The big farm-machinery maker we supply wants a crop-scouting drone for its dealers. Think of a hand-launched fixed-wing electric glider, 2 m span: one person throws it, it flies a programmed route, reports back by radio, and lands on its belly in grass. They want 20,000 a year and they reopen the price every year, so I need it at $170 or less to build, electronics included, sensor not.

It carries their sensor: 150 g, up to 55 × 40 × 40 mm, with a view out of one side, fed with 5 V at 0.5 A and a trigger through a three-pole JST-GH plug. It runs on the pack their dealers already stock: three-cell lithium, 11.1 V, 2.2 Ah, 106 × 35 × 25 mm, 170 g, XT60 plug. I want 18 minutes a charge with a few climbs in it. Keep it under 1.6 kg ready to fly without the sensor, and flying off an ordinary throw, say 9 m/s. It has to take a 4 g pull-up with the sensor aboard and a belly landing at 1 m/s of sink. It travels in a car, so nothing longer than 1.5 m, and a farmer with one screwdriver must be able to take the wings off or mend a broken propeller. If the motor's circuit fails it must still steer home. You must also be able to kill the motor from outside, well away from the propeller.

In house we have lathes, mills, laser and sheet metal, injection moulding, 3D printers, routers, vacuum forming, wire work, a circuit-board line, and foam presses that run one closed-cell grade only (150 kg/m³, walls of 3 mm and up, no bead foam). Castings, extrusions, composite stock, batteries, motors and radio gear we buy in.

# The design

## What a throw, a pull-up and a landing ask for

I budget 1.2 kg ready to fly. Our pressed foam may bring that to about 1.38 kg, still to be weighed, so with the sensor I size for 1.53 kg, or 15 N.

- **Throw:** at a lift coefficient of 1.0, flying at 9 m/s needs 2 × 15 / (1.225 × 9²) = 0.30 m² of wing.
- **Pull-up:** 4 g puts the equivalent of 28 N on each wing, 312 mm outboard of its root: 8.7 N m.
- **Landing:** ½ × 1.53 × 1² = 0.77 J. Stopped over 6 mm of rising give, that peaks at 2 × 0.77 / 0.006 ≈ 255 N. I lay the belly out for 260 N.
- **Handling:** 50 N on the battery plug.

## Keeping blades off hands and grass

| Choice | Taken | Alternative | Why it loses |
|---|---|---|---|
| Propeller's place | nose, 330 mm ahead of the wing | pusher behind the wing | its blades pass the hand that lets go |
| Blades | folding | fixed, 248 mm | the shaft is 92 mm above the belly, so a tip hangs 32 mm below it |
| Steering | rudder, elevator, upswept wing tips | ailerons | two more servos and a plug at each wing joint, against a $170 target |
| Wing | two 970 mm panels | one piece | 2 m won't go in the car |
| Wing's build | pocketed foam, 3 mm skins | solid foam | 0.36 m² × 12 mm × 150 kg/m³ = 0.65 kg; with a solid fuselage too, the aircraft would reach about 1.9 kg |
| | | 0.7 mm ABS skins | 0.72 m² × 0.7 mm × 1,050 kg/m³ = 0.53 kg before any ribs; foam skins come to 0.33 kg |

## A light wing from heavy foam

The chord is 205 mm at the root and the area 0.37 m², which gives a stall near 8.1 m/s. The wing is 9% thick with a flat underside. It is level to 660 mm from the centre, then rises 118 mm, so that the rudder alone can bank the aircraft.

A 10 × 8 mm carbon tube, 600 mm long, joins the panels. Its stress is 8,700 / 58 mm³ = 150 MPa. It slides in glass sockets. From its end a bonded 10 × 9 mm tube carries on to 660 mm, at 4,200 / 34 mm³ = 124 MPa. Where the two tubes meet, the 11 × 10.1 mm glass socket alone carries that moment, at 4,200 / 38 mm³ = 111 MPa. All are stock tubes, so the spar needs no tooling. One M3 screw holds each wing to a tab on its root plate.

## A pod that lands and a boom that stays straight

The fuselage is two glued halves with walls of 3.3 to 5 mm. The keel is up to 7 mm thick and carries four foam frames between X 262 and 406 (X is measured aft from the spinner tip). An ABS skid covers the seam from X 267 to 433.

An 8 × 7 mm carbon tube runs along the boom. A hard elevator at 15 m/s loads the tail with 138 Pa × 0.056 m² × 0.8 = 6 N. Over 693 mm the tube alone would see 206 MPa, still to be set against its supplier's rated strength.

## Driving and folding the propeller

The motor makes 60 / (2π × 960) = 0.01 N m per ampere, so 22 A gives 0.22 N m against the 0.2 N m that the propeller needs. The motor is rated for 28 A and its own two ball bearings carry the shaft. I expect about 10 N of thrust, to be tested.

A slit collet grips the 4 mm shaft, and one M6 nut closes it and clamps the yoke. Each blade weighs about 6.4 g, centred 61 mm out. At 9,000 rpm it pulls with 0.0064 × 942² × 0.061 ≈ 345 N. The 3 mm steel pin sees 345 / (2 × 7.07) = 24 MPa in shear. The spinner keeps the pins in, so one screw frees both blades.

## Moving the tail from two small servos

A 9 g servo gives 0.18 N m, or 15 N at its 12 mm arm.

| Surface | Lever | Available at stall | Needed: full pressure at 15 m/s over the whole face |
|---|---|---|---|
| Rudder, ±25° | 17.5 mm | 0.26 N m | 138 × 0.0255 × 0.033 = 0.12 N m |
| Elevator, ±20° | 16.5 mm | 0.24 N m | 138 × 0.0244 × 0.027 = 0.09 N m |

At the ends of travel the rudder has more than this and the elevator at worst about the same, since the servo arm's lever shortens along with the horn's. For steady loads I count on only 0.09 N m at the rudder and 0.08 N m at the elevator, so full deflection at 15 m/s is for short corrections. The hinges are bought pinned nylon points, because our presses won't fill a thinned foam hinge.

## Power, air and wires

The pack feeds a power module with a 30 A motor fuse. Ahead of that fuse, a branch with its own 4 A fuse supplies two 5 V converters, one for the servos and one for the autopilot and radios. A two-pole slide switch sits on the left side, 250 mm behind the propeller. One pole opens the throttle signal. If the speed controller failed, that alone would leave only the battery plug, behind the turning propeller. So the other pole turns off an electronic power switch on the module, which cuts the controller's supply. It is rated for 40 A, above the motor fuse, and at full throttle its 1 mΩ gives off 22² × 0.001 = 0.5 W.

Air enters through two inlets low in the cowl, passes the motor and the speed controller, and leaves through three slots on the left. The motor's leads run outside the bulkhead's skirt, away from the turning can. Three of the autopilot's leads pass the sensor in a groove in the right wall. No cable crosses a wing joint or a hinge.

Motor, servos, speed controller, power switch, autopilot, satellite receiver, radios, carbon and glass stock, magnets and screws are bought.

## Materials and processes

| Pieces | Material | Process | What it asks of the shape |
|---|---|---|---|
| Fuselage halves, wings, spar covers, tail surfaces | foam | pressed | walls of 3 mm, draft |
| Canopy | tinted PETG | vacuum formed, routed | no undercut |
| Cowl, two hatches, skid | ABS | vacuum formed, trimmed | even 0.7 mm skin |
| Sensor window | PET film | die cut | flat seat |
| Root plates, screw blocks, tail seat, former, trays | ABS | injection moulded | thin, even walls |
| Motor bulkhead, spinner backplate, blades, elevator joiner | PA6-GF30 | injection moulded | blades gated at the root, so fibres lie along them |
| Spinner | ASA | injection moulded | slots open toward the base |
| Horns, horn backplate, clamp plate, clevises, hatch nut | PA6 | injection moulded | draft |
| Pushrod sleeves | PA6 | bought as extruded tube, cut | constant section |
| Pushrods | stainless steel 304 | cut, threaded | – |
| Rod connectors | brass C360 | turned, cross drilled | – |
| Collet, drive ring | aluminium 7075-T6 | turned | taper and spigot cut in one chucking |
| Yoke | aluminium 6061-T6 | milled | pin holes reamed before slotting |
| Power module | FR4 | etched, placed | – |

## Closing the shell, and getting back in

1. Motor on its bulkhead, former, both trays, hatch nut and boom tube go into the left half. The right half is glued on.
2. Skid, window, switch, magnets, root plates, pushrods and tail seat follow.
3. Tailplane with elevator slides in from behind, then the rudder is hinged on.
4. Cowl and propeller go on, then the wings.
5. Electronics go in through the openings used for service.

The battery is changed under a magnetic canopy. Sensor and autopilot lie under a second magnetic hatch, and the servos behind a one-screw hatch in the belly. With hub and battery out, the motor comes aft through the former's 38 mm hole.

## Check against the brief

| Target | Verdict |
|---|---|
| 2 m span | met: 2,000 mm |
| Under 1.6 kg | to be tested: 1.2 kg budget, about 1.38 kg estimated |
| Flies at 9 m/s | to be tested: 8.1 m/s calculated with the sensor |
| 18 minutes | to be tested: 24.4 Wh × 0.8 / 60 W = 19.5 minutes, if the whole flight averages 60 W, with climbs at up to 22 A × 11.1 V = 244 W |
| Sensor: size, view, plug | size met: the bay takes 62 × 46 × 45 mm; plug met: it brings the trigger, and 5 V from a 2 A converter loaded to 1.0 A; view open: the left window is 32 × 28 mm, and the buyer must tell us where the lens sits and how wide it sees |
| Dealers' pack | met: 111 × 42 mm is free for its 106 × 35 mm, with an XT60 socket |
| 4 g | to be tested: the wing's tubes see about 150 MPa at most, the foam skins are unproven, and the tips' bending beyond the tubes' end at 660 mm has yet to be calculated |
| 1 m/s landing | to be tested: the 6 mm of give is assumed, and I must first work out the load that crushes keel and frames |
| 1.5 m in the car | met: 1,360 mm |
| One screwdriver | met: one screw per wing, one for the spinner |
| Steers after a motor fault | met for a blown motor fuse; a dead pack stops everything |
| Outside motor stop | met: the slide switch cuts the speed controller's supply as well as its signal, so the motor stops even if the controller fails |
| Programmed route, radio | equipment fitted; to be tested |
| 20,000 a year at $170 | open, not costed: release waits for a priced parts list with labour, and for the press time of ten foam pieces per aircraft; two servos, stock tubes and moulded pieces serve it |

Weak spots that remain:

- The blade's shank is cranked to clear the nose when folded, so the pull bends it. I estimate 41 MPa at 9,000 rpm, and it needs a spin test. This stays open until the material's fatigue limit is set against it too; if either fails, the shank must be thicker.
- The tailplane is glued in, so the fuselage travels 550 mm wide.
- The trays are sealed in the shell and can't be replaced.

design.py (build123d, millimetres) builds the pieces and their assembly, and ends with product, the parts list, where each made piece names the folder of its shop programs. Part 1 of 3:

FILE: design.py
"""Hand-launched fixed-wing drone: a 2 m foam motor glider with a folding propeller, rudder and elevator.

The airframe is laid out with X aft from the spinner tip, Y to the right and Z up from the belly.
"""

import math
from functools import cache

from build123d import *


# Fuselage. Rows: station, belly, crown, half width, height of the widest line, wall, wall at the keel.
POD = [(44, 71, 115, 23.5, 93, 5, 5), (62, 62, 123, 27.5, 93, 5, 5), (90, 51, 135, 32.5, 94, 4.5, 4.5), (135, 33, 167, 38.5, 100, 4, 4),
       (220, 9, 187, 41.5, 99, 4, 5), (300, 1, 190, 41.5, 93, 4, 7), (380, 2, 190, 41, 90, 4, 7), (470, 10, 181, 40, 88, 4, 4.5),
       (570, 26, 163, 36, 88, 3.8, 3.8), (680, 42, 145, 30, 88, 3.3, 3.3), (800, 51, 131, 24, 88, 3.3, 3.3), (930, 55, 120, 21, 87, 3.3, 3.3),
       (1040, 55, 115, 19, 86, 3.3, 3.3), (1120, 55, 122, 18, 87, 3.3, 3.3), (1190, 55, 127, 16.5, 88, 3.3, 3.3), (1245, 54, 127, 12.5, 89, 3.3, 3.3),
       (1305, 54, 127, 7, 90, 3.3, 3.3)]
POD_FULLNESS = 2.3
# Fin. Rows: height, leading edge, half thickness, half thickness at the rudder post.
FIN = [(106, 1000, 10, 5.5), (118, 1056, 9.5, 5.5), (131, 1102, 8, 5.5), (147, 1132, 6.6, 5.4), (172, 1153, 5.8, 5.3), (213, 1167, 5.4, 5.1),
       (274, 1178, 5, 4.7), (336, 1187, 4.6, 4.3), (377, 1194, 4.3, 4), (416, 1207, 4, 3.7), (433, 1219, 4, 3.7), (445, 1234, 4, 3.7)]
FIN_POCKETS = [[(1168, 158), (1258, 158), (1254, 192), (1184, 192)], [(1190, 210), (1250, 210), (1244, 292), (1202, 292)],
               [(1205, 308), (1242, 308), (1236, 355), (1212, 355)], [(1112, 122), (1198, 128), (1198, 154), (1156, 154), (1146, 143)]]
DRAFT = 2
GLUE = 0.05
M3_CLEAR, TAPPING_CLEAR = 3.4, 2.4
GATE_RELIEF = 0.6  # room for the stub of a moulding's gate
FOAM_NOSE = 61
RIBS, RIB_WIDTH, TUBE_WEB = (760, 930, 1100), 4, 598
KEEL_FRAMES = (262, 310, 358, 406)  # they carry a belly landing from the keel into the sides
ROOM_FROM, ROOM_TO = 88, 1255
BOOM_TUBE_D, BOOM_TUBE_Z, BOOM_TUBE_FROM, BOOM_TUBE_LENGTH = 8, 86, 585, 685
PEGS = [(429, 166), (TUBE_WEB, 148), *zip(RIBS, (127, 112, 112)), (1215, 200), (1222, 300)]
PEG_D, PEG_HEIGHT, PEG_LEAD, PEG_BOSS = 7, 2, 0.8, 13
# Cooling air: rammed in under the cowl, through the motor's cup, past the controller, and out on the left behind the servos.
AIR_INLET, AIR_INLET_CORNER = [(10, 26.4), (17, 22.7), (23.5, 27), (15.5, 34), (5, 37.3)], 3.2  # seen from ahead: across, below the spinner
PLENUM, WIRE_WAY, WIRE_WAY_WIDTH = (55, 81, 40, 82), (76, 95, 64.5, 74), 10
AIR_OUTLETS, AIR_OUTLET, AIR_OUTLET_Z = (548, 563, 578), (9, 24), 84

# Canopy, cowl and hatches lie in recesses of the foam.
SHELL, RECESS, SEAM = 0.7, 0.75, 0.5
COWL_FROM, COWL_TO = 50, 92
SILL = Pos(262, 0, 104)
CANOPY, CANOPY_CORNER, CANOPY_LIFT = [(-202, 61), (-122, 3), (0, 0), (0, 110), (-202, 110)], 18, 17
COCKPIT, CANOPY_MAGNETS = [(-132, 18), (-120, 9.5), (-21, 7), (-21, 110), (-132, 110)], (-144, -10)
HATCH = Pos(485, 0, 36) * Rot(0, -8, 0) * Rot(180, 0, 0)
HATCH_LENGTH, HATCH_WAY, HATCH_SCREW, HATCH_SLIDE = 124, [(-42, 6.5), (42, 6.5), (42, 60), (-42, 60)], 53, 7
NUT_FLANGE, NUT_HEIGHT = 12, 4.8
SKID, SKID_LENGTH = Pos(350, 0, 10.5) * Rot(180, 0, 0), 166  # its rear edge laps over the servo hatch
DECK = Pos(358, 0, 148.5) * Rot(0, -6.5, 0)  # the hatch over payload and autopilot, behind the canopy
DECK_LENGTH, DECK_WAY, DECK_MAGNETS, NAIL_NOTCH = 170, [(-68, 6.5), (63, 6.5), (63, 70), (-68, 70)], (-77, 74), (-48, -34, -5, 2)
MAGNET_D, MAGNET_H = 6, 2

# Wing. Rows: distance from the centre plane, leading edge, trailing edge.
WING_ROOT, HALF_SPAN, CHORD = 30, 1000, 205
WING = [(WING_ROOT, 0, CHORD), (300, 0, CHORD), (480, 2, CHORD), (620, 7, CHORD), (720, 16, CHORD), (800, 30, CHORD),
        (870, 50, 204), (925, 74, 202), (965, 100, 199), (990, 128, 192), (HALF_SPAN, 152, 182)]
WING_AT = Pos(367, 0, 128) * Rot(0, 3, 0)
CURVE_FROM, CURVE_RADIUS = 660, 550
THICKNESS, TRAILING_EDGE, NOSE_RISE = 0.09, 3, 0.016
# The aerofoil's back: fraction of the chord, fraction of the thickness.
AEROFOIL = [(0.8, 0.38), (0.6, 0.72), (0.42, 0.94), (0.28, 1), (0.16, 0.91), (0.07, 0.66), (0.018, 0.34)]
FLAT_FROM = 0.1
SKIN, COVER = 3.2, 3
COVER_EDGE = [(16, WING_ROOT), (18, 480), (27, 680), (45, 800), (64, 865), (84, 918), (166, 918), (170, 865), (178, 680), (178, 66), (116, 66), (116, WING_ROOT)]
SPAR_X, SPAR_Z, JOINER_D, JOINER_LENGTH, SOCKET_D, SOCKET_LENGTH = 62, 8.7, 10, 600, 11, 320
STIFFENER_FROM, STIFFENER_LENGTH, STIFFENER_WALL = JOINER_LENGTH / 2 + 0.3, 360, 0.5  # the outer spar: bonded in the socket's end, where it stops the joiner
WING_POCKETS = [[(19.5, 40), (53, 40), (53, 354), (21, 354)], [(21, 359), (53.5, 359), (53.5, 666), (30, 666), (21.5, 480)],
                [(71, 40), (112, 40), (112, 70), (174, 70), (174, 354), (71, 354)], [(70.5, 359), (174, 359), (174, 666), (70.5, 666)],
                [(30.5, 676), (76, 676), (104, 914), (86.5, 914), (67.5, 863), (48.5, 799)], [(79, 676), (124, 676), (133, 914), (107, 914)],
                [(127, 676), (174, 676), (166, 862), (162, 914), (136, 914)]]
RECESS_FLOOR, PLATE, PLATE_SPAN, JOINER_BOSS = 24.5, 2, (20, 160), 14
WING_SCREW, TAB, TAB_ROOT, TAB_TIP = (135, 48), 3, 36, 18
TAB_RAMP, ROOT_RAMP = (7, 1.8), (5, 2)  # length and drop of the lead-ins on the tab's tip and under the wing's root
BLOCK_SIZE, BLOCK_FLANGE, BLOCK_BOSS, BLOCK_HEIGHT, INSERT_D = 24, 1.6, 8, 8, 4

# Tailplane, about the elevator hinge. Rows: distance from the centre plane, leading edge, shoulder, trailing edge, half thickness.
TAIL_AT = Pos(1278, 0, 135)
TAIL = [(0, -70, 3, 54, 4), (100, -63, 3, 54, 4), (160, -54, 3, 54, 4), (200, -42, 3, 54, 4), (235, -24, 8, 54, 3.8),
        (258, -3, 24, 54, 3.2), (270, 20, 38, 53, 2.4), (275, 37, 44, 50, 1.7)]
ELEVATOR = [(-2, 10), (10, 10), (58, 30), (58, 236), (-2, 236)]
ELEVATOR_DOWN = 5
ELEVATOR_AT = TAIL_AT * Rot(0, ELEVATOR_DOWN, 0)
ELEVATOR_HINGES, ELEVATOR_SEAT, ELEVATOR_THROW = (50, 185), 2.5, 20
TAIL_SPAR, TAIL_SPAR_X, TAIL_SPAR_LENGTH = 3, -26, 360
SEAT_WALL, SEAT_WIDTH, SEAT_END = 1.5, 17, -3
SEAT_KEY, SEAT_KEY_HEIGHT, SEAT_KEY_FROM = 1.4, 1.2, -48  # ribs on the centre plane key the seat to the fin and the tailplane to the seat
HINGE_GAP, BEVEL, POST_BEVEL = 0.6, 30, 10
HINGE_D, HINGE_LENGTH, HINGE_HOLE = 3, 14, 3.1  # pinned hinges, since the moulds can't fill a hinge of thinned foam

# Rudder, about the foot of its hinge.
RUDDER_AT = Pos(1294, 0, 56) * Rot(0, -8.5, 0)
RUDDER_HEIGHT, RUDDER_HALF = 387, (5.8, 3.8)
RUDDER_CORNERS = [(72, 29, 14), (61, 381, 18)]
RUDDER_NOTCH = (17, 68, 92)
RUDDER_HINGES, RUDDER_HORN, RUDDER_SEAT, RUDDER_THROW = (14, 150, 320), 37, 3.5, 25

# Linkages
HORN_HEIGHT, HORN_BLADE, HORN_BASE, HORN_EYE, HORN_Y = 14, 1.6, 1.5, 5.2, 17.2
HORN_SCREWS, HORN_PAD = [(10, 4), (19, 4)], (6, 23, -1.2, 7.5)
BOSS_D, BOSS_PILOT, BACKPLATE, BRIDGE_TO = 4.4, 1.8, 1.6, 14
ROD_D, ROD_THREAD, ROD_PITCH, ROD_THREAD_LENGTH, ROD_OVERHANG = 1.4, 1.6, 0.35, 8, 8
SLEEVE_D, SLEEVE_BORE, SLEEVE_FROM, SLEEVE_LENGTH, GROOVE_FROM, GROOVE_TO = 3, 1.8, 565, 615, 622, 1262
CLEVIS_LENGTH, CLEVIS_FORK, CLEVIS_SLOT, CLEVIS_PIN, CLEVIS_ROD = 20, 8, 2.2, 1.5, 13
CLEVIS = [(0, 6, 4.5), (-CLEVIS_FORK - 2, 5.2, 3.5), (-CLEVIS_LENGTH, 3.6, 3.3)]  # place, width, height
SERVO_TRAY_AT, SERVO_TRAY = Pos(482, 0, 61) * Rot(0, -4.5, 0), 1.6
SERVO_X, SERVO_Y, SERVO_ARM, ARM_Z, ARM = 18, 6, 12, 12.5, 1.6
SERVO_CASE, SERVO_SHAFT_OFF, SERVO_LUGS, SERVO_LUG = (23, 12), 5.5, 28, 1.6  # 9 g servo standard
CONNECTOR_D, CONNECTOR_HEIGHT, CONNECTOR_HOLE, CONNECTOR_PIN, WIRE_Z = 5, 7, 1.55, 2, 3
CONNECTOR_FUNNEL, ROD_POINT = 3, 0.4  # lead the wire into its cross hole
CONNECTOR_SWING, CONNECTOR_ROCK = 40, 1  # it swivels, and rocks within the play of its pin
CLIP_GROOVE, CLIP_WIDTH, CLIP_Z, PIN_LENGTH = 1.5, 0.45, -1.75, 3  # DIN 6799 1.5

# Propeller drive, along the thrust line from the bulkhead's face.
DOWN_THRUST, SIDE_THRUST = 3, 1.5
THRUST = Pos(52, 0, 93) * Rot(0, 0, -SIDE_THRUST) * Rot(0, -DOWN_THRUST, 0) * Plane((0, 0, 0), (0, 1, 0), (-1, 0, 0)).location
PROP_ANGLE, PROP_PITCH = 8, 191
MOTOR_D, MOTOR_LENGTH, SHAFT_D, SHAFT_END = 35, 34, 4, 14
MOTOR_HOLES = [(12.5, 0), (-12.5, 0), (0, 9.5), (0, -9.5)]  # 19 and 25 mm motor face
BULKHEAD, BULKHEAD_R, SKIRT, SKIRT_TAPER, EAR_Z, EAR = 3, 22.3, 35, 3, -31.5, 5.4
SKIRT_WALL, SHAFT_HOLE, AIR_HOLE, AIR_HOLE_R = 1.2, 9, 7, 15
SKIRT_WINDOWS = [(0, 9, 12), (-40, 13, 20), (40, 13, 20)]  # angle from below, width, depth: one for the motor's leads, two for air
COLLET_FROM, COLLET_TO, COLLET_D, CONE_D, CONE_TO, THREAD_FROM = 2.5, 34, 6, 8.4, 10, 18
COLLET_BORE, SLIT, SLIT_TO, TIP_THREAD = 11.3, 0.6, 13, 7  # the shaft stops on the bore's step
RING_FROM, RING_D, RING_FLANGE, RING_BORE, SPIGOT, SPIGOT_PRESS = 3.2, 11, 13, 6.2, 7, 0.04
YOKE_Z, YOKE_HEIGHT, YOKE_WIDTH, YOKE_SLOT, YOKE_RELIEF, YOKE_BORE, PIVOT_R, PIVOT_D = 10.5, 8, 12, 6, 3.5, 8, 22, 3
PIN_SEAT, BLADE_BORE = PIVOT_D + 0.05, PIVOT_D + 0.2  # the pin slides out by hand once the spinner is off
PIVOT_Z = YOKE_Z + YOKE_HEIGHT / 2
ROOT_R, ROOT_WIDTH, FOLDS = 3.75, 5.7, (82, 85)  # folded, the blades lie on the nose
SPINNER_Z, SPINNER_R, SPINNER_TIP, SPINNER_WALL, SPINNER_PLATE = 5, 24.5, 52, 1.4, 1.8
LIP, LIP_HEIGHT, KEY_RIB, WELL_D, WELL_WALL, PIN_KEEPER = 1.2, 2, (26, 1.4, 6.2), 6.2, 1.2, 1.6
# Blade. Rows: distance from the pivot, chord, thickness, offset forward, share of the full pitch angle. Its shank is stout where it is cranked to clear the cowl.
BLADE = [(4.4, 4.8, 4.2, 0, 0), (10, 13, 4.6, 3.8, 0.5), (17, 23, 4.7, 8.4, 0.85), (26, 25, 4.2, 10.3, 1), (42, 26, 2.8, 10.6, 1),
         (62, 23, 2, 9.8, 1), (82, 17, 1.5, 8.4, 1), (95, 11, 1.2, 7.4, 1), (102, 4, 1.1, 7, 1)]

# Equipment
FORMER_AT, FORMER, MOTOR_WAY = Pos(108, 0, 97) * Plane((0, 0, 0), (0, 1, 0), (1, 0, 0)).location, 1.5, 38
FORMER_SIZE, FORMER_TABS, FORMER_TAB_END, FORMER_EYE, FORMER_EYE_D = (48, 58), (-15, 15), 29.5, (17, 22), 9
BOARD_SIZE, BOARD, BOARD_CORNER, BOARD_HOLE, BOARD_X, BOARD_LIFT = (46, 46), 1.6, 3, 2.4, 251, 12
SOCKET_ROW = -17  # both power plugs and both screws stand in the cockpit's opening
BOARD_SCREWS, BOARD_PINS = ([(x, y) for y in (-20, 20)] for x in (SOCKET_ROW, 19.5))
BATTERY_SOCKET, ESC_SOCKET, XT60_PITCH = (SOCKET_ROW, 8.6), (SOCKET_ROW, -8.6), 7.2  # XT60 standard
MODULE_PORT, SERVO_PORT, STOP_PORT = (17.4, -3.7), (18.5, 11), (17.4, -14)  # JST GH, six, four and two poles
POWER_SWITCH = (15, 10, 4.4)  # TO-263 case with its leads
TRAY_Z, TRAY, TRAY_FROM, TRAY_TO, TRAY_WIDTH, TRAY_TABS, TRAY_RIM = 64, 1.2, 114, 416, 50, (150, BOARD_X + SOCKET_ROW, KEEL_FRAMES[1]), (1, 3.5)
SHELF_Z, SHELF_FROM, SHELF_LEAN, SHELF_WIDTH, SHELF_TAB = 98, 351, 3, 36, 398  # the tray steps up behind the payload
SERVO_TRAY_SIZE, SERVO_TABS, TAB_WIDTH, TAB_END, PAD_FACE, SLOT_LEAD = (90, 36), (-34, 34), 12, 30.5, 26, 1.5
BATTERY, BATTERY_PAD, BATTERY_X, STRAP_X, STRAP_WIDTH = (106, 35, 25), (90, 20, 2), 170, 196, 20
TRAY_WINDOWS = [(219, 16, 14, 10), (259, 8.5, 38, 13), (314, 16, 56, 10)]  # middle and size, on each side
STRAP_SLOT = (STRAP_WIDTH + 4, 4)
BOSS_RIB = 1.2  # ties each of the power module's screw bosses to the tray's rim
PAYLOAD, PAYLOAD_PAD, PAYLOAD_X, PAYLOAD_STRAP_X, STOP_HEIGHT = (62, 46, 45), (50, 20, 2), 316, 334, 8  # the largest payload that the bay takes
PORT_AT, PORT, PANE_LAP, PANE_RADIUS, PANE, PANE_SEAT = (302, 90), (32, 28), 3.5, 5, 0.5, 40.2  # the payload looks out and down through the left side
SWITCH_AT, SWITCH, SWITCH_FLANGE, SWITCH_SEAT = (285, 124), (14, 7, 9), (20, 11, 1), 39  # on the left, 250 behind the propeller
RECEIVER_X, BALANCE_X, AUTOPILOT_X, GPS_X, PAYLOAD_PLUG_AT = 160, 160, 395.5, 363.5, (357, -14.5)
ESC_X, ESC_PAD, ESC_Z, PHASE_PITCH, PHASE_SOCKET = 176, 31, 97, 6, 9
ESC, AUTOPILOT, RECEIVER, AERIAL, TELEMETRY, DAMPER = (48, 25, 9), (38, 32, 11), (36, 22, 11), (31, 6, 1), (28, 16, 5), (30, 28, 2)
RADIO_PAD, RADIO_FACE, TELEMETRY_AT = (329, 368, 95, 135), 33.5, (345, 124)
AERIALS = [(346, 131, 0), (334, 111, 90)]  # station, height, turn
LEAD_LUG, LEAD_GROOVE, LEAD_GROOVE_END = (304, 316, 66, 82), (300, 320, 73, 76.6), 33.5  # holds the leads that pass the payload
AUTOPILOT_RAIL = [(13, k * 5.08) for k in (-1.5, -0.5, 0.5, 1.5)]  # throttle, elevator, rudder, servo supply
AUTOPILOT_PORTS, AUTOPILOT_USB = [(-14, 8), (-6, 8), (2, 8), (-14, -8), (-6, -8)], (2, -8)  # GPS, module, receiver, payload, telemetry
TRAY_TOP, SHELF_TOP = TRAY_Z + TRAY, SHELF_Z + TRAY
BATTERY_Z, AUTOPILOT_Z = TRAY_TOP + BATTERY_PAD[2], SHELF_TOP + DAMPER[2]
BOARD_AT = Pos(BOARD_X, 0, TRAY_Z + BOARD_LIFT)
ESC_AT = Pos(ESC_X, -ESC_PAD, ESC_Z) * Rot(-90, 0, 0)
RECEIVER_AT = Pos(RECEIVER_X, ESC_PAD, ESC_Z) * Rot(90, 0, 0)


def tan(degrees):
    return math.tan(math.radians(degrees))


def between(rows, k, t):
    """The row at fraction t from row k to the next, on curves that never overshoot."""
    steps = spacing(rows)
    rates = [[(v - u) / h for u, v in zip(a, b)] for a, b, h in zip(rows, rows[1:], steps)]
    slopes = [rates[0], *([2 * p * q / (p + q) if p * q > 0 else 0 for p, q in zip(a, b)] for a, b in zip(rates, rates[1:])), rates[-1]]
    return [(1 + 2 * t) * (1 - t) ** 2 * a + t * t * (3 - 2 * t) * b + steps[k] * t * (1 - t) * ((1 - t) * p - t * q)
            for a, b, p, q in zip(rows[k], rows[k + 1], slopes[k], slopes[k + 1])]


def spacing(rows):
    return [math.hypot(b[0] - a[0], b[1] - a[1]) for a, b in zip(rows, rows[1:])]


def even(rows, count):
    """Rows at even steps along the outline, for a fair loft."""
    steps, out = spacing(rows), []
    for i in range(count):
        s, k = i * sum(steps) / (count - 1), 0
        while k < len(steps) - 1 and s > steps[k]:
            s, k = s - steps[k], k + 1
        out.append(between(rows, k, s / steps[k]))
    return out


def curve(points, **how):
    count = len(points) + how.get("periodic", False)
    return Edge.make_spline([Vector(p) for p in points], parameters=list(range(count)), **how)


def grown(points, by):
    """A polygon with every side moved outward."""
    corners = [Vector(p) for p in points]
    turn = math.copysign(1, sum(a.cross(b).Z for a, b in zip(corners, corners[1:] + corners[:1])))
    normals = [(b - a).normalized().cross(Vector(0, 0, turn)) for a, b in zip(corners, corners[1:] + corners[:1])]
    return [p + (m + n) * (by / (1 + m.dot(n))) for p, m, n in zip(corners, normals[-1:] + normals, normals)]


def prism(points, plane, start, end, draft, radius=0, both=False):
    """A polygon raised from start to end along the plane's normal, growing by the draft angle; both: mirrored about start."""
    wires = []
    for z in (2 * start - end, start, end)[not both:]:
        by = abs(z - start) * tan(draft)
        face = Face(Wire.make_polygon([(p.X, p.Y, z) for p in grown(points, by)]))
        wires.append(plane * (face.fillet_2d(radius, face.vertices()) if radius else face).outer_wire())
    return Solid.make_loft(wires, ruled=True)


def span(x0, x1, y0, y1):
    return [(x0, y0), (x1, y0), (x1, y1), (x0, y1)]


def about(middle, size, margin=0.0):
    (x, y), (length, width) = middle, size[:2]
    return span(x - length / 2 - margin, x + length / 2 + margin, y - width / 2 - margin, y + width / 2 + margin)


def brick(x0, x1, y0, y1, z0, z1):
    return Solid.make_box(x1 - x0, y1 - y0, z1 - z0, Plane((x0, y0, z0)))


def rod(d, length, start, way):
    return Solid.make_cylinder(d / 2, length, Plane(start, z_dir=way))


def point(place, *xyz):
    return (place * Pos(*xyz)).position


def way(place, *xyz):
    return point(place, *xyz) - place.position


def side_view(place, points):
    """Points (x, z) of a frame on the centre plane, as the airframe's (X, Z)."""
    return [(p.X, p.Z) for p in (point(place, x, 0, z) for x, z in points)]


def profile(corners):
    """A section to revolve about Z, from (radius, z) corners."""
    return Face(Wire.make_polygon([(r, 0, z) for r, z in corners]))


def turned(corners):
    return Solid.revolve(profile(corners), 360, Axis.Z)


# ---- Skins

@cache
def pod(inset=0.0, hollow=False):
    """Pod and boom, drawn in by inset, or by each row's wall if hollow."""
    rows, wires = even(POD, 37), []
    power = lambda v: math.copysign(abs(round(v, 9)) ** (2 / POD_FULLNESS), v)
    for k, (x, belly, crown, half, mid, wall, keel) in enumerate(rows):
        a, b = rows[max(k - 1, 0)], rows[min(k + 1, len(rows) - 1)]
        low, high, side = ((by if hollow else inset) * math.hypot(1, (b[i] - a[i]) / (b[0] - a[0])) for i, by in ((1, keel), (2, wall), (3, wall)))
        turns = [i * math.pi / 8 for i in range(16)]
        wires.append(Wire([curve([(x, (half - side) * power(math.cos(t)), mid + power(math.sin(t)) * (crown - high - mid if t < math.pi else mid - belly - low))
                                  for t in turns], periodic=True)]))
    return Solid.make_loft(wires)


@cache
def under_shell(start, direction):
    """The plane where a line from inside meets the underside of cowl, canopy or hatch; its normal points out."""
    spot, normal = max(pod(SHELL).find_intersection_points(Axis(start, direction)), key=lambda hit: hit[0].dot(Vector(direction)))
    normal = Vector(normal.X, round(normal.Y, 2), normal.Z).normalized()
    return Plane(spot, Vector(1, 0, 0) - normal * normal.X, normal)


def plank(plane, nose, shoulder, tail, half, edge=TRAILING_EDGE / 2):
    """A symmetric tail section: an elliptic nose, parallel sides to the shoulder, then a taper to a blunt edge."""
    length = 1 / (1 / (0.7 * (shoulder - nose)) + 1 / 60)
    arc = [(nose + length * (1 - math.sin(k * math.pi / 8)), half * math.cos(k * math.pi / 8)) for k in range(9)]
    rear = [arc[-1], (shoulder, -half), (tail, -edge), (tail, edge), (shoulder, half), arc[0]]
    ways = [Vector(s * length * math.pi / 8, 0) for s in (-1, 1)]
    return plane * Wire([curve(arc, tangents=ways, scale=False), *(Edge.make_line(a, b) for a, b in zip(rear, rear[1:]))])


@cache
def fin():
    return Solid.make_loft([plank(Plane.XY.offset(z), nose, (nose + 1310) / 2 + 15, 1310, half, post) for z, nose, half, post in even(FIN, 26)])


@cache
def tail_skin():
    rows = [(-y, *rest) for y, *rest in TAIL[:0:-1]] + TAIL
    return Solid.make_loft([plank(Plane.XZ.offset(y), *rest) for y, *rest in even(rows, 37)])


def tail_root(y, by):
    """The tailplane's root section at y, grown all round and carried on aft."""
    _, nose, shoulder, tail, half = TAIL[0]
    return plank(Plane.XZ.offset(-y), nose - by, shoulder + 10, tail, half + by)


def rise(y):
    return CURVE_RADIUS - math.sqrt(CURVE_RADIUS ** 2 - max(y - CURVE_FROM, 0) ** 2)


def mean_line(x):
    """Height over the wing's underside of the line from its trailing edge to its nose."""
    return TRAILING_EDGE / 2 + NOSE_RISE * (CHORD - x)


def aerofoil(y, nose=0, tail=CHORD, by=0.0):
    """The wing's section at y, grown all round by a margin."""
    height, thick = mean_line(nose), THICKNESS * (tail - nose) + TRAILING_EDGE * (1 - (tail - nose) / CHORD) ** 2
    base = lambda u: height * (1 - u / 0.28) ** 2 if u < 0.28 else TRAILING_EDGE * (u - 0.28) / 0.72
    back = [(u, base(u) + (thick - base(u)) * v + by * min(1, 0.5 + 4 * u)) for u, v in AEROFOIL]
    shape = [(1, TRAILING_EDGE + by), *back, (0, height), (0.012, 0.42 * height - 0.6 * by), (0.045, 0.09 * height - 0.95 * by), (FLAT_FROM, -by), (1, -by)]
    points = [Vector(nose - by + u * (tail - nose + 2 * by), y, rise(abs(y)) + z) for u, z in shape]
    ways = [points[1] - points[0], Vector(0.07 * (tail - nose), 0, 0)]
    return Wire([curve(points[:-1], tangents=ways, scale=False), Edge.make_line(points[-2], points[-1]), Edge.make_line(points[-1], points[0])])


@cache
def wing_skin():
    return Solid.make_loft([aerofoil(*row) for row in even(WING, 45)])


def curved_plate(z0, z1, slope=0.0):
    """All that lies between two heights over the wing's underside; slope tilts it nose up."""
    with BuildPart() as plate:
        with BuildSketch(Plane.YZ.offset(-60)) as outline:
            with BuildLine():
                for z in (z0, z1):
                    Line((-20, z), (CURVE_FROM, z))
                    ThreePointArc(*[(y, z + rise(y)) for y in (CURVE_FROM, 900, HALF_SPAN + 60)])
                for y in (-20, HALF_SPAN + 60):
                    Line((y, z0 + rise(y)), (y, z1 + rise(y)))
            make_face()
        extrude(outline.sketch, amount=330, dir=(1, 0, -slope))
    return plate.part.moved(Pos(0, 0, slope * (CHORD + 60)))


# ---- Where the linkages lie. Side 1 is the rudder's, on the right; side -1 is the elevator's.

def servo_at(side):
    """On the servo's shaft at the tray's underside: Z points out of the servo, and its arm lies along Y times -side."""
    return SERVO_TRAY_AT * Pos(-side * SERVO_X, side * SERVO_Y, 0) * Rot(180, 0, 0)


def connector_at(side):
    return servo_at(side) * Pos(0, -side * SERVO_ARM, ARM_Z + ARM)


def rod_ends(side):
    horn = point(RUDDER_AT, 0, RUDDER_SEAT + HORN_HEIGHT, RUDDER_HORN) if side > 0 else point(ELEVATOR_AT, 0, -HORN_Y, -ELEVATOR_SEAT - HORN_HEIGHT)
    return point(connector_at(side), 0, 0, WIRE_Z), horn


def rod_at(side):
    """At the connector: Z runs aft along the pushrod, and X lies along the clevis pin."""
    start, end = rod_ends(side)
    along, pin = (end - start).normalized(), Vector(0, 0, 1) if side > 0 else Vector(0, 1, 0)
    return Plane(start, pin - along * pin.dot(along), along).location


def rod_reach(side):
    start, end = rod_ends(side)
    return (end - start).length


def rod_length(side):
    return round(rod_reach(side) - CLEVIS_ROD + ROD_OVERHANG)


RUDDER_HORN_AT = Pos(0, 0, RUDDER_HORN) * Rot(0, 5, 0) * Rot(-90, 0, 0)  # in line with its pushrod
ELEVATOR_HORN_AT = Pos(0, -HORN_Y, 0) * Rot(180, 0, 0)


def magnet_seats():
    return [under_shell(tuple(point(place, x, 0, -10)), tuple(way(place, 0, 0, 1)))
            for place, xs in ((SILL, CANOPY_MAGNETS), (DECK, DECK_MAGNETS)) for x in xs]


def cowl_screw_seat(side):
    return under_shell(tuple(point(THRUST, 0, 0, EAR_Z)), tuple(way(THRUST, side, 0, 0)))


def hatch_screw_seat():
    return under_shell(tuple(point(HATCH, HATCH_SCREW, 0, 0)), tuple(way(HATCH, 0, 0, 1)))


def left_wall(middle, out):
    """A frame on the left side, so far from the centre plane; its Z points out."""
    return Pos(middle[0], -out, middle[1]) * Rot(90, 0, 0)


# ---- Fuselage. Both halves are drawn on the left of the centre plane, and the right one is mirrored.

def across(points, start=0.0, draft=DRAFT, end=50.0, radius=0):
    """A side-view outline carried outward from the centre plane."""
    return prism(points, Plane.XZ, start or -1, end, draft, radius)


def on_left(shape, side):
    return shape.mirror(Plane.XZ) if side > 0 else shape


def along_rod(side, start, end, half, y0, y1, draft):
    """A strip along the pushrod between two stations, from y0 to y1 outboard of it."""
    front, rear = (Vector(p.X, -abs(p.Y), p.Z) for p in rod_ends(side))
    along = (rear - front).normalized()
    plane = Plane(front, along, along.cross(Vector(0, 0, 1)))
    return prism(span((start - front.X) / along.X, (end - front.X) / along.X, -half, half), plane, y0, y1, draft)


def tab_notch(margin):
    half = TAB_ROOT / 2 + 0.5 + margin
    return span(WING_SCREW[0] - half, WING_SCREW[0] + half, -TAB - 0.6 - margin, 4)


def tray_tabs():
    """Side-view frames of all tabs, each with its length, thickness and reach; the equipment tray's middle tab carries its gate."""
    return ([(Pos(x, 0, z), TAB_WIDTH, TRAY, TAB_END + GATE_RELIEF * (x == TRAY_TABS[1])) for x, z in (*((x, TRAY_Z) for x in TRAY_TABS), (SHELF_TAB, SHELF_Z))]
            + [(SERVO_TRAY_AT * Pos(x, 0, 0), TAB_WIDTH, SERVO_TRAY, TAB_END) for x in SERVO_TABS]
            + [(Pos(point(FORMER_AT, 0, y, 0)) * Rot(0, 90, 0), TAB_WIDTH, FORMER, FORMER_TAB_END) for y in FORMER_TABS])


@cache
def half_skin(side):
    """A fuselage half before it is hollowed: all that the mould's cavity forms."""
    fin_top = [(-40, RUDDER_HEIGHT - 4), (5, RUDDER_HEIGHT), (5, 430), (-40, 430)]
    lids = [across(span(COWL_FROM, COWL_TO + SEAM, 30, 160), draft=0.7),
            across(side_view(SILL, [(p.X, p.Y) for p in grown(CANOPY, SEAM)]), draft=0.6, radius=CANOPY_CORNER),
            across(side_view(HATCH, span(-HATCH_LENGTH / 2 - SEAM, HATCH_LENGTH / 2 + HATCH_SLIDE + SEAM, -SEAM, 40)), draft=0.7),
            across(side_view(DECK, span(-DECK_LENGTH / 2 - SEAM, DECK_LENGTH / 2 + SEAM, -SEAM, 70)), draft=0.7)]
    ear = point(THRUST, side * 25, 0, EAR_Z)
    with BuildPart() as skin:
        add([pod(), fin()])
        add(brick(0, 1400, -60, 0, -10, 460), mode=Mode.INTERSECT)
        # Nose, rudder post and fin top
        add([across(span(20, FOAM_NOSE, 40, 150)), across(side_view(RUDDER_AT, span(-HINGE_GAP, 90, -30, 430)), draft=POST_BEVEL, end=15),
             across(side_view(RUDDER_AT, fin_top), draft=25, end=8)], mode=Mode.SUBTRACT)
        # Recesses for cowl, canopy and hatches, then the ways into the three bays
        for recess in lids:
            add(recess.cut(pod(RECESS)), mode=Mode.SUBTRACT)
        add([across(side_view(place, outline), draft=3, radius=5) for place, outline in ((SILL, COCKPIT), (DECK, DECK_WAY), (HATCH, HATCH_WAY))], mode=Mode.SUBTRACT)
        # Wing socket, with a notch for the root plate's tab and the joiner's hole
        add([WING_AT * Solid.make_loft([aerofoil(-RECESS_FLOOR, by=0.3), aerofoil(-50, by=1)], ruled=True),
             across(side_view(WING_AT, tab_notch(0)), RECESS_FLOOR),
             WING_AT * rod(JOINER_D + 0.1, 40, (SPAR_X, 1, SPAR_Z), (0, -1, 0))], mode=Mode.SUBTRACT)
        # Slot for the tail seat, groove for the pushrod sleeve, the chamber behind the air inlets, and the window for the bulkhead's ear
        add([TAIL_AT * Solid.make_loft([tail_root(1, SEAT_WALL + 0.1), tail_root(-12, SEAT_WALL + 0.25)], ruled=True),
             along_rod(side, GROOVE_FROM, GROOVE_TO, SLEEVE_D / 2, -SLEEVE_D / 2 - GLUE, 20, 3),
             across(span(*PLENUM), draft=DRAFT, radius=3),
             across(span(ear.X - 4.2, ear.X + 4.2, ear.Z - 3.2, ear.Z + 3.2), 20, 3)], mode=Mode.SUBTRACT)
        if side < 0:
            # Payload port and stop switch, each with a flat seat; air outlets; a notch to lift the deck hatch by
            add([across(about(PORT_AT, PORT), 30, 3, radius=5), across(about(PORT_AT, PORT, PANE_LAP + 0.3), PANE_SEAT, 3, radius=PANE_RADIUS),
                 across(about(SWITCH_AT, SWITCH), 32, 1), across(about(SWITCH_AT, SWITCH_FLANGE, 0.3), SWITCH_SEAT, 3, radius=2),
                 *(across(about((x, AIR_OUTLET_Z), AIR_OUTLET), 28, 3, radius=4) for x in AIR_OUTLETS),
                 across(side_view(DECK, span(*NAIL_NOTCH)), 36, 3, radius=2)], mode=Mode.SUBTRACT)
    return skin.part


@cache
def half_room(side):
    """The bays and lightening pockets, between ribs and pads: what the mould's core forms."""
    spar = point(WING_AT, SPAR_X, 0, SPAR_Z)
    ribs = [(20, ROOM_FROM), *((x - RIB_WIDTH / 2, x + RIB_WIDTH / 2) for x in RIBS), (ROOM_TO, 1330)]
    with BuildPart() as room:
        add(pod(hollow=True))
        add(brick(0, 1400, -60, 0.5, -10, 460), mode=Mode.INTERSECT)
        add([across(span(x0, x1, 0, 200)) for x0, x1 in ribs], mode=Mode.SUBTRACT)
        add([across(span(x - RIB_WIDTH / 2, x + RIB_WIDTH / 2, -10, TRAY_Z - 0.6), draft=1) for x in KEEL_FRAMES], mode=Mode.SUBTRACT)
        add([across(span(x - PEG_BOSS / 2, x + PEG_BOSS / 2, z - PEG_BOSS / 2, 200), radius=5) for x, z in PEGS if x in (TUBE_WEB, *RIBS)], mode=Mode.SUBTRACT)
        # Webs for the boom tube and the wing joiner, and the walls behind the wing socket and the pushrod's groove
        add([across(span(TUBE_WEB - 2.5, TUBE_WEB + 2.5, BOOM_TUBE_Z - 10, 200), radius=2), across(span(spar.X - 8.5, spar.X + 8.5, spar.Z - 9, 210), radius=8),
             WING_AT * Solid.make_loft([aerofoil(4 - RECESS_FLOOR, by=4), aerofoil(-50, by=5)], ruled=True),
             across(side_view(WING_AT, tab_notch(4)), RECESS_FLOOR - 3.5),
             along_rod(side, SLEEVE_FROM + 10, ROOM_TO + 5, 4.8, -5, 25, DRAFT)], mode=Mode.SUBTRACT)
        # Pads for the magnets, the hatch nut and the tabs
        add([across(side_view(seat.location, span(-7.5, 7.5, -7.5, 10)), radius=2) for seat in magnet_seats()]
            + [across(side_view(hatch_screw_seat().location, span(-9, 9, -NUT_HEIGHT - 5, 10)), radius=2)]
            + [across(side_view(place, span(-length / 2 - 4, length / 2 + 4, -4, thick + 4)), PAD_FACE, radius=2) for place, length, thick, _ in tray_tabs()],
            mode=Mode.SUBTRACT)
        # Flats for the controller and the telemetry radio on the left, and for the receiver and its aerials on the right
        x, length = (ESC_X, ESC[0]) if side < 0 else (RECEIVER_X, RECEIVER[0])
        add([across(about((x, ESC_Z), (length, 16)), ESC_PAD, radius=2), across(span(*RADIO_PAD), RADIO_FACE, radius=2)], mode=Mode.SUBTRACT)
        if side < 0:
            add([across(about(PORT_AT, PORT, PANE_LAP + 2), PANE_SEAT - 4, radius=4), across(about(SWITCH_AT, SWITCH_FLANGE, 2), SWITCH_SEAT - 4.5, radius=2)], mode=Mode.SUBTRACT)
        else:
            add(across(span(*LEAD_LUG), PAD_FACE + 1, radius=2), mode=Mode.SUBTRACT)
            add(across(span(*LEAD_GROOVE), LEAD_GROOVE_END, 1, 18))
        # Lightening pockets in the fin
        for outline in FIN_POCKETS:
            add(across(outline, draft=-DRAFT, end=8) & fin().moved(Pos(0, SKIN, 0)))
    return room.part


def fuselage_half(side):
    rim, tail_nose = BULKHEAD_R + GLUE + (SKIRT - 2) * tan(SKIRT_TAPER), point(TAIL_AT, TAIL[0][1] - SEAT_WALL - SEAT_KEY_HEIGHT, 0, 0)
    nose_seat = turned([(0, 0), (BULKHEAD_R + GLUE, 0), (rim, 2 - SKIRT), (rim + GATE_RELIEF, 2 - SKIRT), (rim + GATE_RELIEF, -SKIRT - 4), (0, -SKIRT - 4)])
    floor, play = -2 * MAGNET_H - 0.25 - GLUE / 2, 0.15 * (side < 0)
    magnet_seat = turned([(0, floor), (MAGNET_D / 2 + GLUE, floor), (MAGNET_D / 2 + GLUE, floor + 1.6), (MAGNET_D / 2 + 1.8, 1), (0, 1)])
    slots = [(side_view(place, span(-length / 2 - 0.2, length / 2 + 0.2, 0, thick)), end + 0.2) for place, length, thick, end in tray_tabs()]
    nut, key = hatch_screw_seat().location, SEAT_WALL + SEAT_KEY_HEIGHT + 0.2
    with BuildPart() as half:
        add(half_skin(side))
        add(half_room(side), mode=Mode.SUBTRACT)
        # Seats for the bulkhead, boom tube, sleeve, trays, hinges and magnets
        add([on_left(THRUST * Rot(0, 0, 90 - side * 90 + 180) * nose_seat, side),
             rod(BOOM_TUBE_D + 2 * GLUE, BOOM_TUBE_LENGTH + 1, (BOOM_TUBE_FROM, 0, BOOM_TUBE_Z), (1, 0, 0)),
             along_rod(side, SLEEVE_FROM - 10, GROOVE_FROM + 8, SLEEVE_D / 2 + GLUE, SLEEVE_D / 2 + GLUE, -10, DRAFT),
             *(across(slot, end, 1, 18) for slot, end in slots),
             *(RUDDER_AT * rod(HINGE_HOLE, HINGE_LENGTH + 2, (1, 0, z), (-1, 0, 0)) for z in RUDDER_HINGES),
             *(seat * magnet_seat for seat in magnet_seats()), rod(2 * GATE_RELIEF + 1, 3, tail_nose + Vector(0, 1, 0), (0, -1, 0))], mode=Mode.SUBTRACT)
        # Flared mouths for the tabs, the way for the motor's leads, the hatch nut's seat and the groove for the tail seat's rib
        add([*(across(slot, PAD_FACE + SLOT_LEAD, 30, PAD_FACE - 0.5) for slot, _ in slots), across(span(*WIRE_WAY), WIRE_WAY_WIDTH / 2, DRAFT, -1),
             nut * rod(BOSS_D + 0.3, NUT_HEIGHT + 1.5, (0, 0, 1), (0, 0, -1)),
             across(side_view(nut, span(-NUT_FLANGE / 2 - 0.1, NUT_FLANGE / 2 + 0.1, -NUT_HEIGHT - BACKPLATE - 0.1, -NUT_HEIGHT - 0.1)), NUT_FLANGE / 2 + GATE_RELIEF, 1, -1),
             TAIL_AT * Solid.make_loft([tail_root(1, key + 0.05), tail_root(-SEAT_KEY / 2 - GLUE, key)], ruled=True)], mode=Mode.SUBTRACT)
        # Pegs on the right half, sockets in the left
        add([Solid.make_cone(PEG_D / 2 + play, PEG_D / 2 + play - PEG_LEAD, PEG_HEIGHT + play, Plane((x, 0, z), z_dir=(0, side, 0))) for x, z in PEGS],
            mode=Mode.ADD if side > 0 else Mode.SUBTRACT)
        if side > 0:
            mirror(about=Plane.XZ, mode=Mode.REPLACE)
    return half.part


def make_left_fuselage():
    return fuselage_half(-1)


def make_right_fuselage():
    return fuselage_half(1)


def shell(place, region, proud=0.0):
    """The part of the pod's thin outer layer that lies in a region of a frame; proud lifts the layer off the foam."""
    with BuildPart() as cover:
        add(place.inverse() * (pod(-proud) if proud else pod()))
        add(region, mode=Mode.INTERSECT)
        add(place.inverse() * pod(SHELL - proud), mode=Mode.SUBTRACT)
    return cover.part


def lid(length):
    return brick(-length / 2, length / 2, -50, 50, 0, 70)


def make_canopy():
    return shell(SILL, prism(CANOPY, Plane.XZ, -50, 50, 0, CANOPY_CORNER))


COWL_AT = Pos(COWL_TO, 0, THRUST.position.Z) * Rot(0, -90, 0)


def cowl_screw_seats():
    return [COWL_AT.inverse() * cowl_screw_seat(side).location for side in (1, -1)]


def air_inlet(side):
    """One inlet's outline in the cowl's frame."""
    face = Face(Wire.make_polygon([(-below, side * y) for y, below in AIR_INLET]))
    return face.fillet_2d(AIR_INLET_CORNER, face.vertices())


def make_cowl():
    with BuildPart() as cowl:
        add(shell(COWL_AT, brick(-60, 60, -50, 50, 0, COWL_TO - COWL_FROM)))
        with Locations(*cowl_screw_seats()):
            Cylinder(TAPPING_CLEAR / 2, 6, mode=Mode.SUBTRACT)
        for side in (1, -1):
            extrude(air_inlet(side), amount=COWL_TO - COWL_FROM, dir=(0, 0, 1), mode=Mode.SUBTRACT)
    return cowl.part


def make_servo_hatch():
    """Its front edge slides under the skid, and one screw holds its rear."""
    with BuildPart() as hatch:
        add(shell(HATCH, lid(HATCH_LENGTH)))
        with Locations(HATCH.inverse() * hatch_screw_seat().location):
            Cylinder(TAPPING_CLEAR / 2, 6, mode=Mode.SUBTRACT)
    return hatch.part


def make_hatch_nut():
    """Is trapped between the fuselage halves, and takes the servo hatch's screw."""
    outside, pilots = bosses([(0, 0)], NUT_HEIGHT)
    with BuildPart() as nut:
        with BuildSketch():
            RectangleRounded(NUT_FLANGE, NUT_FLANGE, 2)
        extrude(amount=-BACKPLATE)
        add(outside)
        add(pilots, mode=Mode.SUBTRACT)
    return nut.part


def make_deck_hatch():
    return shell(DECK, lid(DECK_LENGTH))


def make_belly_skid():
    """Is glued across the keel's seam where the aircraft lands."""
    return shell(SKID, lid(SKID_LENGTH), SHELL + GLUE)


def make_payload_window():
    with BuildPart() as pane:
        with BuildSketch():
            RectangleRounded(PORT[0] + 2 * PANE_LAP, PORT[1] + 2 * PANE_LAP, PANE_RADIUS)
        extrude(amount=PANE)
    return pane.part


# ---- Wing

def sided(part, side):
    with BuildPart() as hand:
        add(part if side > 0 else part.mirror(Plane.XZ))
    return hand.part


def cover_outline(margin):
    return prism([(p.X, p.Y - 2 * margin * (p.Y < WING_ROOT + 1)) for p in grown(COVER_EDGE, margin)], Plane.XY, -5, 60, 0)


def root_trim():
    """Drafts the root face both ways from the mould's parting."""
    parting = Plane((0, 0, mean_line(0)), (1, 0, -NOSE_RISE), (NOSE_RISE, 0, 1))
    return prism(span(-20, CHORD + 20, 0, WING_ROOT + 0.05), parting, 0, 25, 3, both=True)


@cache
def make_right_wing():
    x, y = WING_SCREW
    with BuildPart() as wing:
        add(wing_skin())
        add(root_trim(), mode=Mode.SUBTRACT)
        # Recess for the spar cover, and lightening pockets above it
        add(cover_outline(0.15) & curved_plate(-10, COVER + GLUE), mode=Mode.SUBTRACT)
        for outline in WING_POCKETS:
            add(prism(outline, Plane.XY, -2, 55, -DRAFT) & wing_skin().moved(Pos(0, 0, -SKIN)), mode=Mode.SUBTRACT)
        # Channel for the joiner's socket and the stiffener
        for d, end in ((SOCKET_D, WING_ROOT + SOCKET_LENGTH + 0.2), (JOINER_D, STIFFENER_FROM + STIFFENER_LENGTH + 0.7)):
            radius = d / 2 + GLUE
            with BuildSketch(Plane.XZ.offset(1 - WING_ROOT)):
                with BuildLine():
                    arch = ThreePointArc((SPAR_X - radius, SPAR_Z), (SPAR_X, SPAR_Z + radius), (SPAR_X + radius, SPAR_Z))
                    Polyline(arch @ 1, (SPAR_X + radius + 0.3, 0.5), (SPAR_X - radius - 0.3, 0.5), arch @ 0)
                make_face()
            extrude(amount=WING_ROOT - 1 - end, mode=Mode.SUBTRACT)
        # Lead-in for the root plate's tab, and seat for the screw block
        length, drop = ROOT_RAMP
        add(Solid.make_loft([Wire.make_polygon([(x - TAB_TIP / 2 - 3, s, -1), (x + TAB_TIP / 2 + 3, s, -1), (x + TAB_TIP / 2 + 2, s, top), (x - TAB_TIP / 2 - 2, s, top)])
                             for s, top in ((WING_ROOT - 1, drop + drop / length), (WING_ROOT + length + 1, -drop / length))], ruled=True), mode=Mode.SUBTRACT)
        half = BLOCK_SIZE / 2 + 0.15
        add(prism(span(x - half, x + half, y - half, y + half), Plane.XY, BLOCK_FLANGE + GLUE, -1, DRAFT, 4), mode=Mode.SUBTRACT)
        with Locations((x, y, 1)):
            Cone(BLOCK_BOSS / 2 + 0.25, BLOCK_BOSS / 2 + GLUE, BLOCK_HEIGHT - 0.8, align=(Align.CENTER, Align.CENTER, Align.MIN), mode=Mode.SUBTRACT)
    return wing.part


def make_left_wing():
    return sided(make_right_wing(), -1)


@cache
def make_right_spar_cover():
    with BuildPart() as cover:
        add(curved_plate(0, COVER))
        add(cover_outline(0), mode=Mode.INTERSECT)
    return cover.part


def make_left_spar_cover():
    return sided(make_right_spar_cover(), -1)


@cache
def make_right_root_plate():
    """Lines the wing socket, carries the joiner, and holds the wing by its tab."""
    x, y = WING_SCREW
    face, end = RECESS_FLOOR + PLATE, y + 8
    with BuildPart() as plate:
        with BuildSketch(Plane.XZ.offset(-RECESS_FLOOR)):
            add(Plane.XZ.to_local_coords(Face(aerofoil(0))))
            with Locations((sum(PLATE_SPAN) / 2, 8)):
                RectangleRounded(PLATE_SPAN[1] - PLATE_SPAN[0], 26, 11, mode=Mode.INTERSECT)
            with Locations((x, 2 - TAB / 2 - 0.2)):
                Rectangle(TAB_ROOT, 4 + TAB + 0.4)
        extrude(amount=-PLATE)
        # Tab, with draft on all four sides and a ramp on its tip
        add(Solid.make_loft([Wire.make_polygon([(u, s, v) for u, v in span(x - half, x + half, -TAB - 0.1 - lean, top)])
                             for s, half, lean, top in ((face, TAB_ROOT / 2 - 1, 0.24, -0.02), (end, TAB_TIP / 2, -0.6, -0.3),
                                                        (end + TAB_RAMP[0], TAB_TIP / 2 - 2, -0.7, -TAB_RAMP[1]))], ruled=True))
        for dx in (-5, 0, 5):
            add(Solid.make_loft([Wire.make_polygon([(u, s, v) for u, v in span(x + dx - half, x + dx + half, -1, top)])
                                 for s, half, top in ((face, 0.6, 4), (WING_ROOT - 0.3, 0.5, 0))], ruled=True))
        with Locations(Plane((SPAR_X, face, SPAR_Z), z_dir=(0, 1, 0))):
            Cone(JOINER_BOSS / 2 + 0.1, JOINER_BOSS / 2 - 0.1, WING_ROOT - face, align=(Align.CENTER, Align.CENTER, Align.MIN))
            with Locations((0, 0, -PLATE)):
                Cone(JOINER_D / 2 + 0.1, JOINER_D / 2 + 0.2, 7, align=(Align.CENTER, Align.CENTER, Align.MIN), mode=Mode.SUBTRACT)
        with Locations((x, y, 1)):
            Hole(M3_CLEAR / 2)
    return plate.part


def make_left_root_plate():
    return sided(make_right_root_plate(), -1)


def make_screw_block():
    """Takes the wing screw in a heat-set insert."""
    with BuildPart() as block:
        with BuildSketch():
            RectangleRounded(BLOCK_SIZE, BLOCK_SIZE, 4)
        extrude(amount=BLOCK_FLANGE)
        with BuildSketch(Plane.XY.offset(BLOCK_FLANGE)):
            Circle(BLOCK_BOSS / 2 + 0.12)
        extrude(amount=BLOCK_HEIGHT - BLOCK_FLANGE, taper=1.5)
        with Locations(Plane.XY.reverse()):
            Hole(INSERT_D / 2, BLOCK_HEIGHT - BLOCK_FLANGE)
    return block.part

# ---- Tail

def make_tailplane():
    tip = ELEVATOR[-1][1] + 1.5
    with BuildPart() as tail:
        add(tail_skin())
        add(prism(span(-HINGE_GAP, 70, -tip, tip), Plane.XY, 0, 8, POST_BEVEL, both=True), mode=Mode.SUBTRACT)
        # Channel for the spar, holes for the hinges
        outline = span(TAIL_SPAR_X - TAIL_SPAR / 2, TAIL_SPAR_X + TAIL_SPAR / 2, -TAIL_SPAR_LENGTH / 2 - 1, TAIL_SPAR_LENGTH / 2 + 1)
        add(prism(outline, Plane.XY, -0.65, -6, DRAFT), mode=Mode.SUBTRACT)
        # Groove for the seat's key, flared toward the leading edge
        flank = [(TAIL[0][1], 3.5), (SEAT_KEY_FROM - 1, SEAT_KEY / 2 + GLUE), (2, SEAT_KEY / 2 + GLUE)]
        add(prism(flank + [(x, -y) for x, y in flank[::-1]], Plane.XY, TAIL[0][4] - SEAT_KEY_HEIGHT - 0.1, 6, DRAFT), mode=Mode.SUBTRACT)
        for y in ELEVATOR_HINGES:
            for side in (1, -1):
                add(rod(HINGE_HOLE, HINGE_LENGTH + 2, (1, side * y, 0), (-1, 0, 0)), mode=Mode.SUBTRACT)
    return tail.part


def horn_seats(place, depth):
    """Flat seats on both faces of a control surface, and the holes for two bosses."""
    x0, x1, y0, y1 = HORN_PAD
    seats = [prism(span(x0 - 0.3, x1 + 0.3, y0 - 0.3, y1 + 0.3), Plane.XY, s * depth, s * 9, 3) for s in (1, -1)]
    return [place * s for s in seats + [rod(BOSS_D + 0.3, 20, (x, y, -10), (0, 0, 1)) for x, y in HORN_SCREWS]]


def make_elevator():
    """The right half; turned over, it is the left."""
    with BuildPart() as elevator:
        add(tail_skin())
        add(prism(ELEVATOR, Plane.XY, 0, 8, -3, both=True), mode=Mode.INTERSECT)
        add(prism(span(HINGE_GAP, 90, -20, 300), Plane.XY, 0, 8, -BEVEL, both=True), mode=Mode.INTERSECT)
        add(horn_seats(Pos(0, HORN_Y, 0), ELEVATOR_SEAT), mode=Mode.SUBTRACT)
        for s in (1, -1):
            add(prism(span(HORN_PAD[0] - 0.3, BRIDGE_TO + 0.3, 0, HORN_Y), Plane.XY, s * ELEVATOR_SEAT, s * 9, 3), mode=Mode.SUBTRACT)
        for y in ELEVATOR_HINGES:
            add(rod(HINGE_HOLE, HINGE_LENGTH + 2, (-1, y, 0), (1, 0, 0)), mode=Mode.SUBTRACT)
    return elevator.part


def make_rudder():
    (x0, z0, r0), (x1, z1, r1) = RUDDER_CORNERS
    sections = []
    for z, half, tail in zip((-10, RUDDER_HEIGHT + 10), RUDDER_HALF, (x0 + 3, x1 + 1)):
        nose, edge = HINGE_GAP + half * tan(BEVEL), TRAILING_EDGE / 2
        sections.append(Wire.make_polygon([(HINGE_GAP, 0, z), (nose, half, z), (tail, edge, z), (tail, -edge, z), (nose, -half, z)]))
    depth, low, high = RUDDER_NOTCH
    with BuildPart() as outline:
        with BuildSketch(Plane.XZ) as side:
            Polygon((-12, -5), (x0, z0), (x1, z1), (-12, RUDDER_HEIGHT + 1), align=None)
            for x, z, radius in RUDDER_CORNERS:
                fillet(side.vertices().sort_by_distance((x, z))[0], radius)
        extrude(amount=7, taper=25)
        mirror(about=Plane.XZ)
    with BuildPart() as rudder:
        add(Solid.make_loft(sections, ruled=True))
        add(outline.part, mode=Mode.INTERSECT)
        add(prism(span(-10, depth, low, high), Plane.XZ, 0, 7, 5, 4, both=True), mode=Mode.SUBTRACT)
        add(horn_seats(RUDDER_HORN_AT, RUDDER_SEAT), mode=Mode.SUBTRACT)
        for z in RUDDER_HINGES:
            add(rod(HINGE_HOLE, HINGE_LENGTH + 2, (-1, 0, z), (1, 0, 0)), mode=Mode.SUBTRACT)
    return rudder.part


def make_tail_seat():
    """The plastic edging of the tailplane's slot."""
    half, lean = SEAT_WIDTH / 2, SEAT_WIDTH / 2 * tan(0.7)
    with BuildPart() as seat:
        add(Solid.make_loft([tail_root(y, SEAT_WALL + 0.1 - lean * abs(y) / half) for y in (-half, 0, half)], ruled=True))
        add(Solid.make_loft([tail_root(y, SEAT_WALL + SEAT_KEY_HEIGHT) for y in (-SEAT_KEY / 2, SEAT_KEY / 2)], ruled=True))
        add(Solid.make_loft([tail_root(y, GLUE + lean * abs(y) / half) for y in (-half - 1, 0, half + 1)], ruled=True), mode=Mode.SUBTRACT)
        add(brick(SEAT_KEY_FROM, 0, -SEAT_KEY / 2, SEAT_KEY / 2, TAIL[0][4] - SEAT_KEY_HEIGHT, TAIL[0][4] + SEAT_WALL / 2))
        add(prism(span(SEAT_END, 70, -20, 20), Plane.XZ, 0, half + 2, 5, both=True), mode=Mode.SUBTRACT)
    return seat.part


def make_horn():
    """Z = 0 seats on the control surface, and X = 0 is over the hinge."""
    x0, x1, y0, y1 = HORN_PAD
    with BuildPart() as horn:
        with BuildSketch(Plane.XZ.offset(-HORN_BLADE / 2)):
            Polygon((x0, 0), (x1, 0), (x1, HORN_BASE + 1), (2, HORN_HEIGHT + 1.5), (-2, HORN_HEIGHT - 1.5), align=None)
            with Locations((0, HORN_HEIGHT)):
                Circle(HORN_EYE / 2)
                Circle(CLEVIS_PIN / 2 + 0.1, mode=Mode.SUBTRACT)
        extrude(amount=HORN_BLADE)
        lean = (y1 - HORN_BLADE / 2) * tan(1)
        add(Solid.make_loft([Wire.make_polygon([(u, y, v) for u, v in span(x0 + k, x1 - k, 0, HORN_BASE + lean / 2 - k)])
                             for y, k in ((HORN_BLADE / 2, 0), (y1, lean))], ruled=True))
        with Locations(*HORN_SCREWS):
            Hole(TAPPING_CLEAR / 2)
    return horn.part


def bosses(spots, length):
    """Bosses that stand up from Z = 0 through the foam, with pilot holes for 2.2 mm tapping screws."""
    outside = [Solid.make_cone(BOSS_D / 2 + 0.05, BOSS_D / 2 - 0.05, length, Plane((x, y, 0))) for x, y in spots]
    return outside, [Solid.make_cone(BOSS_PILOT / 2 - 0.06, BOSS_PILOT / 2 + 0.05, length + BACKPLATE, Plane((x, y, -BACKPLATE))) for x, y in spots]


def horn_pad():
    x0, x1, y0, y1 = HORN_PAD
    with BuildSketch() as pad:
        with Locations(((x0 + x1) / 2, (y0 + y1) / 2)):
            RectangleRounded(x1 - x0, y1 - y0, 1.5)
    return pad.sketch


def make_horn_backplate():
    outside, pilots = bosses(HORN_SCREWS, 2 * RUDDER_SEAT)
    with BuildPart() as plate:
        extrude(horn_pad(), amount=-BACKPLATE)
        add(outside)
        add(pilots, mode=Mode.SUBTRACT)
    return plate.part


def make_elevator_joiner():
    """Bridges the elevator halves through the rudder's notch; Z = 0 seats on their upper faces and Z points down."""
    x0, x1, y0, y1 = HORN_PAD
    inner, outer = HORN_Y + y0, HORN_Y + y1
    outside, pilots = bosses([(x, side * (HORN_Y + y)) for x, y in HORN_SCREWS for side in (1, -1)], 2 * ELEVATOR_SEAT)
    with BuildPart() as joiner:
        with BuildSketch() as plan:
            Polygon((x0, -outer), (x1, -outer), (x1, -inner), (BRIDGE_TO, -inner), (BRIDGE_TO, inner), (x1, inner), (x1, outer), (x0, outer), align=None)
            fillet(plan.vertices(), 1.5)
        extrude(amount=-BACKPLATE)
        with BuildSketch():
            with Locations((x0 + 0.8, 0), (BRIDGE_TO - 0.8, 0)):
                Rectangle(1.4, 2 * ELEVATOR[0][1] - 2)
        extrude(amount=2 * ELEVATOR_SEAT - 0.5, taper=1)
        add(outside)
        add(pilots, mode=Mode.SUBTRACT)
    return joiner.part


def make_clamp_plate():
    """Stands in for the horn under the right elevator half."""
    with BuildPart() as plate:
        extrude(horn_pad(), amount=HORN_BASE)
        with Locations(*HORN_SCREWS):
            Hole(TAPPING_CLEAR / 2)
    return plate.part


def clevis_body():
    with BuildPart() as body:
        for z, width, height in CLEVIS:
            with BuildSketch(Plane.XY.offset(z)):
                Rectangle(width, height)
        loft(ruled=True)
    return body.part


def clevis_slot():
    return prism(span(-CLEVIS_SLOT / 2, CLEVIS_SLOT / 2, -4, 4), Plane.XY, -CLEVIS_FORK, 4, 0.6)


def make_clevis(drilled=True):
    """Its pin lies along X at the origin, and the pushrod comes from -Z."""
    _, width, height = CLEVIS[0]
    with BuildPart() as clevis:
        add(clevis_body())
        with BuildSketch(Plane.YZ):
            Circle(height / 2)
            split(bisect_by=Plane.XZ, keep=Keep.BOTTOM)
        extrude(amount=width / 2, both=True)
        add(clevis_slot(), mode=Mode.SUBTRACT)
        if drilled:
            Cylinder(CLEVIS_PIN / 2, 2 * width, rotation=(0, 90, 0), mode=Mode.SUBTRACT)
            with Locations(Plane.XY.offset(-CLEVIS_LENGTH).reverse()):
                Hole(ROD_THREAD / 2, CLEVIS_LENGTH - CLEVIS_ROD + 1)
                Hole((ROD_THREAD - ROD_PITCH) / 2, CLEVIS_LENGTH - CLEVIS_FORK / 2)
    return clevis.part


def pushrod(side):
    """Runs from its threaded end at the origin toward -Z."""
    with BuildPart() as wire:
        Cylinder(ROD_D / 2, rod_length(side), align=(Align.CENTER, Align.CENTER, Align.MAX))
        chamfer(wire.edges().sort_by(Axis.Z)[0], ROD_POINT)
        Cylinder(ROD_THREAD / 2, ROD_THREAD_LENGTH, align=(Align.CENTER, Align.CENTER, Align.MAX))
    return wire.part


def make_rudder_pushrod():
    return pushrod(1)


def make_elevator_pushrod():
    return pushrod(-1)


def tube(d, bore, length):
    with BuildPart() as stock:
        with BuildSketch():
            Circle(d / 2)
            Circle(bore / 2, mode=Mode.SUBTRACT)
        extrude(amount=length)
    return stock.part


def make_sleeve():
    return tube(SLEEVE_D, SLEEVE_BORE, SLEEVE_LENGTH)
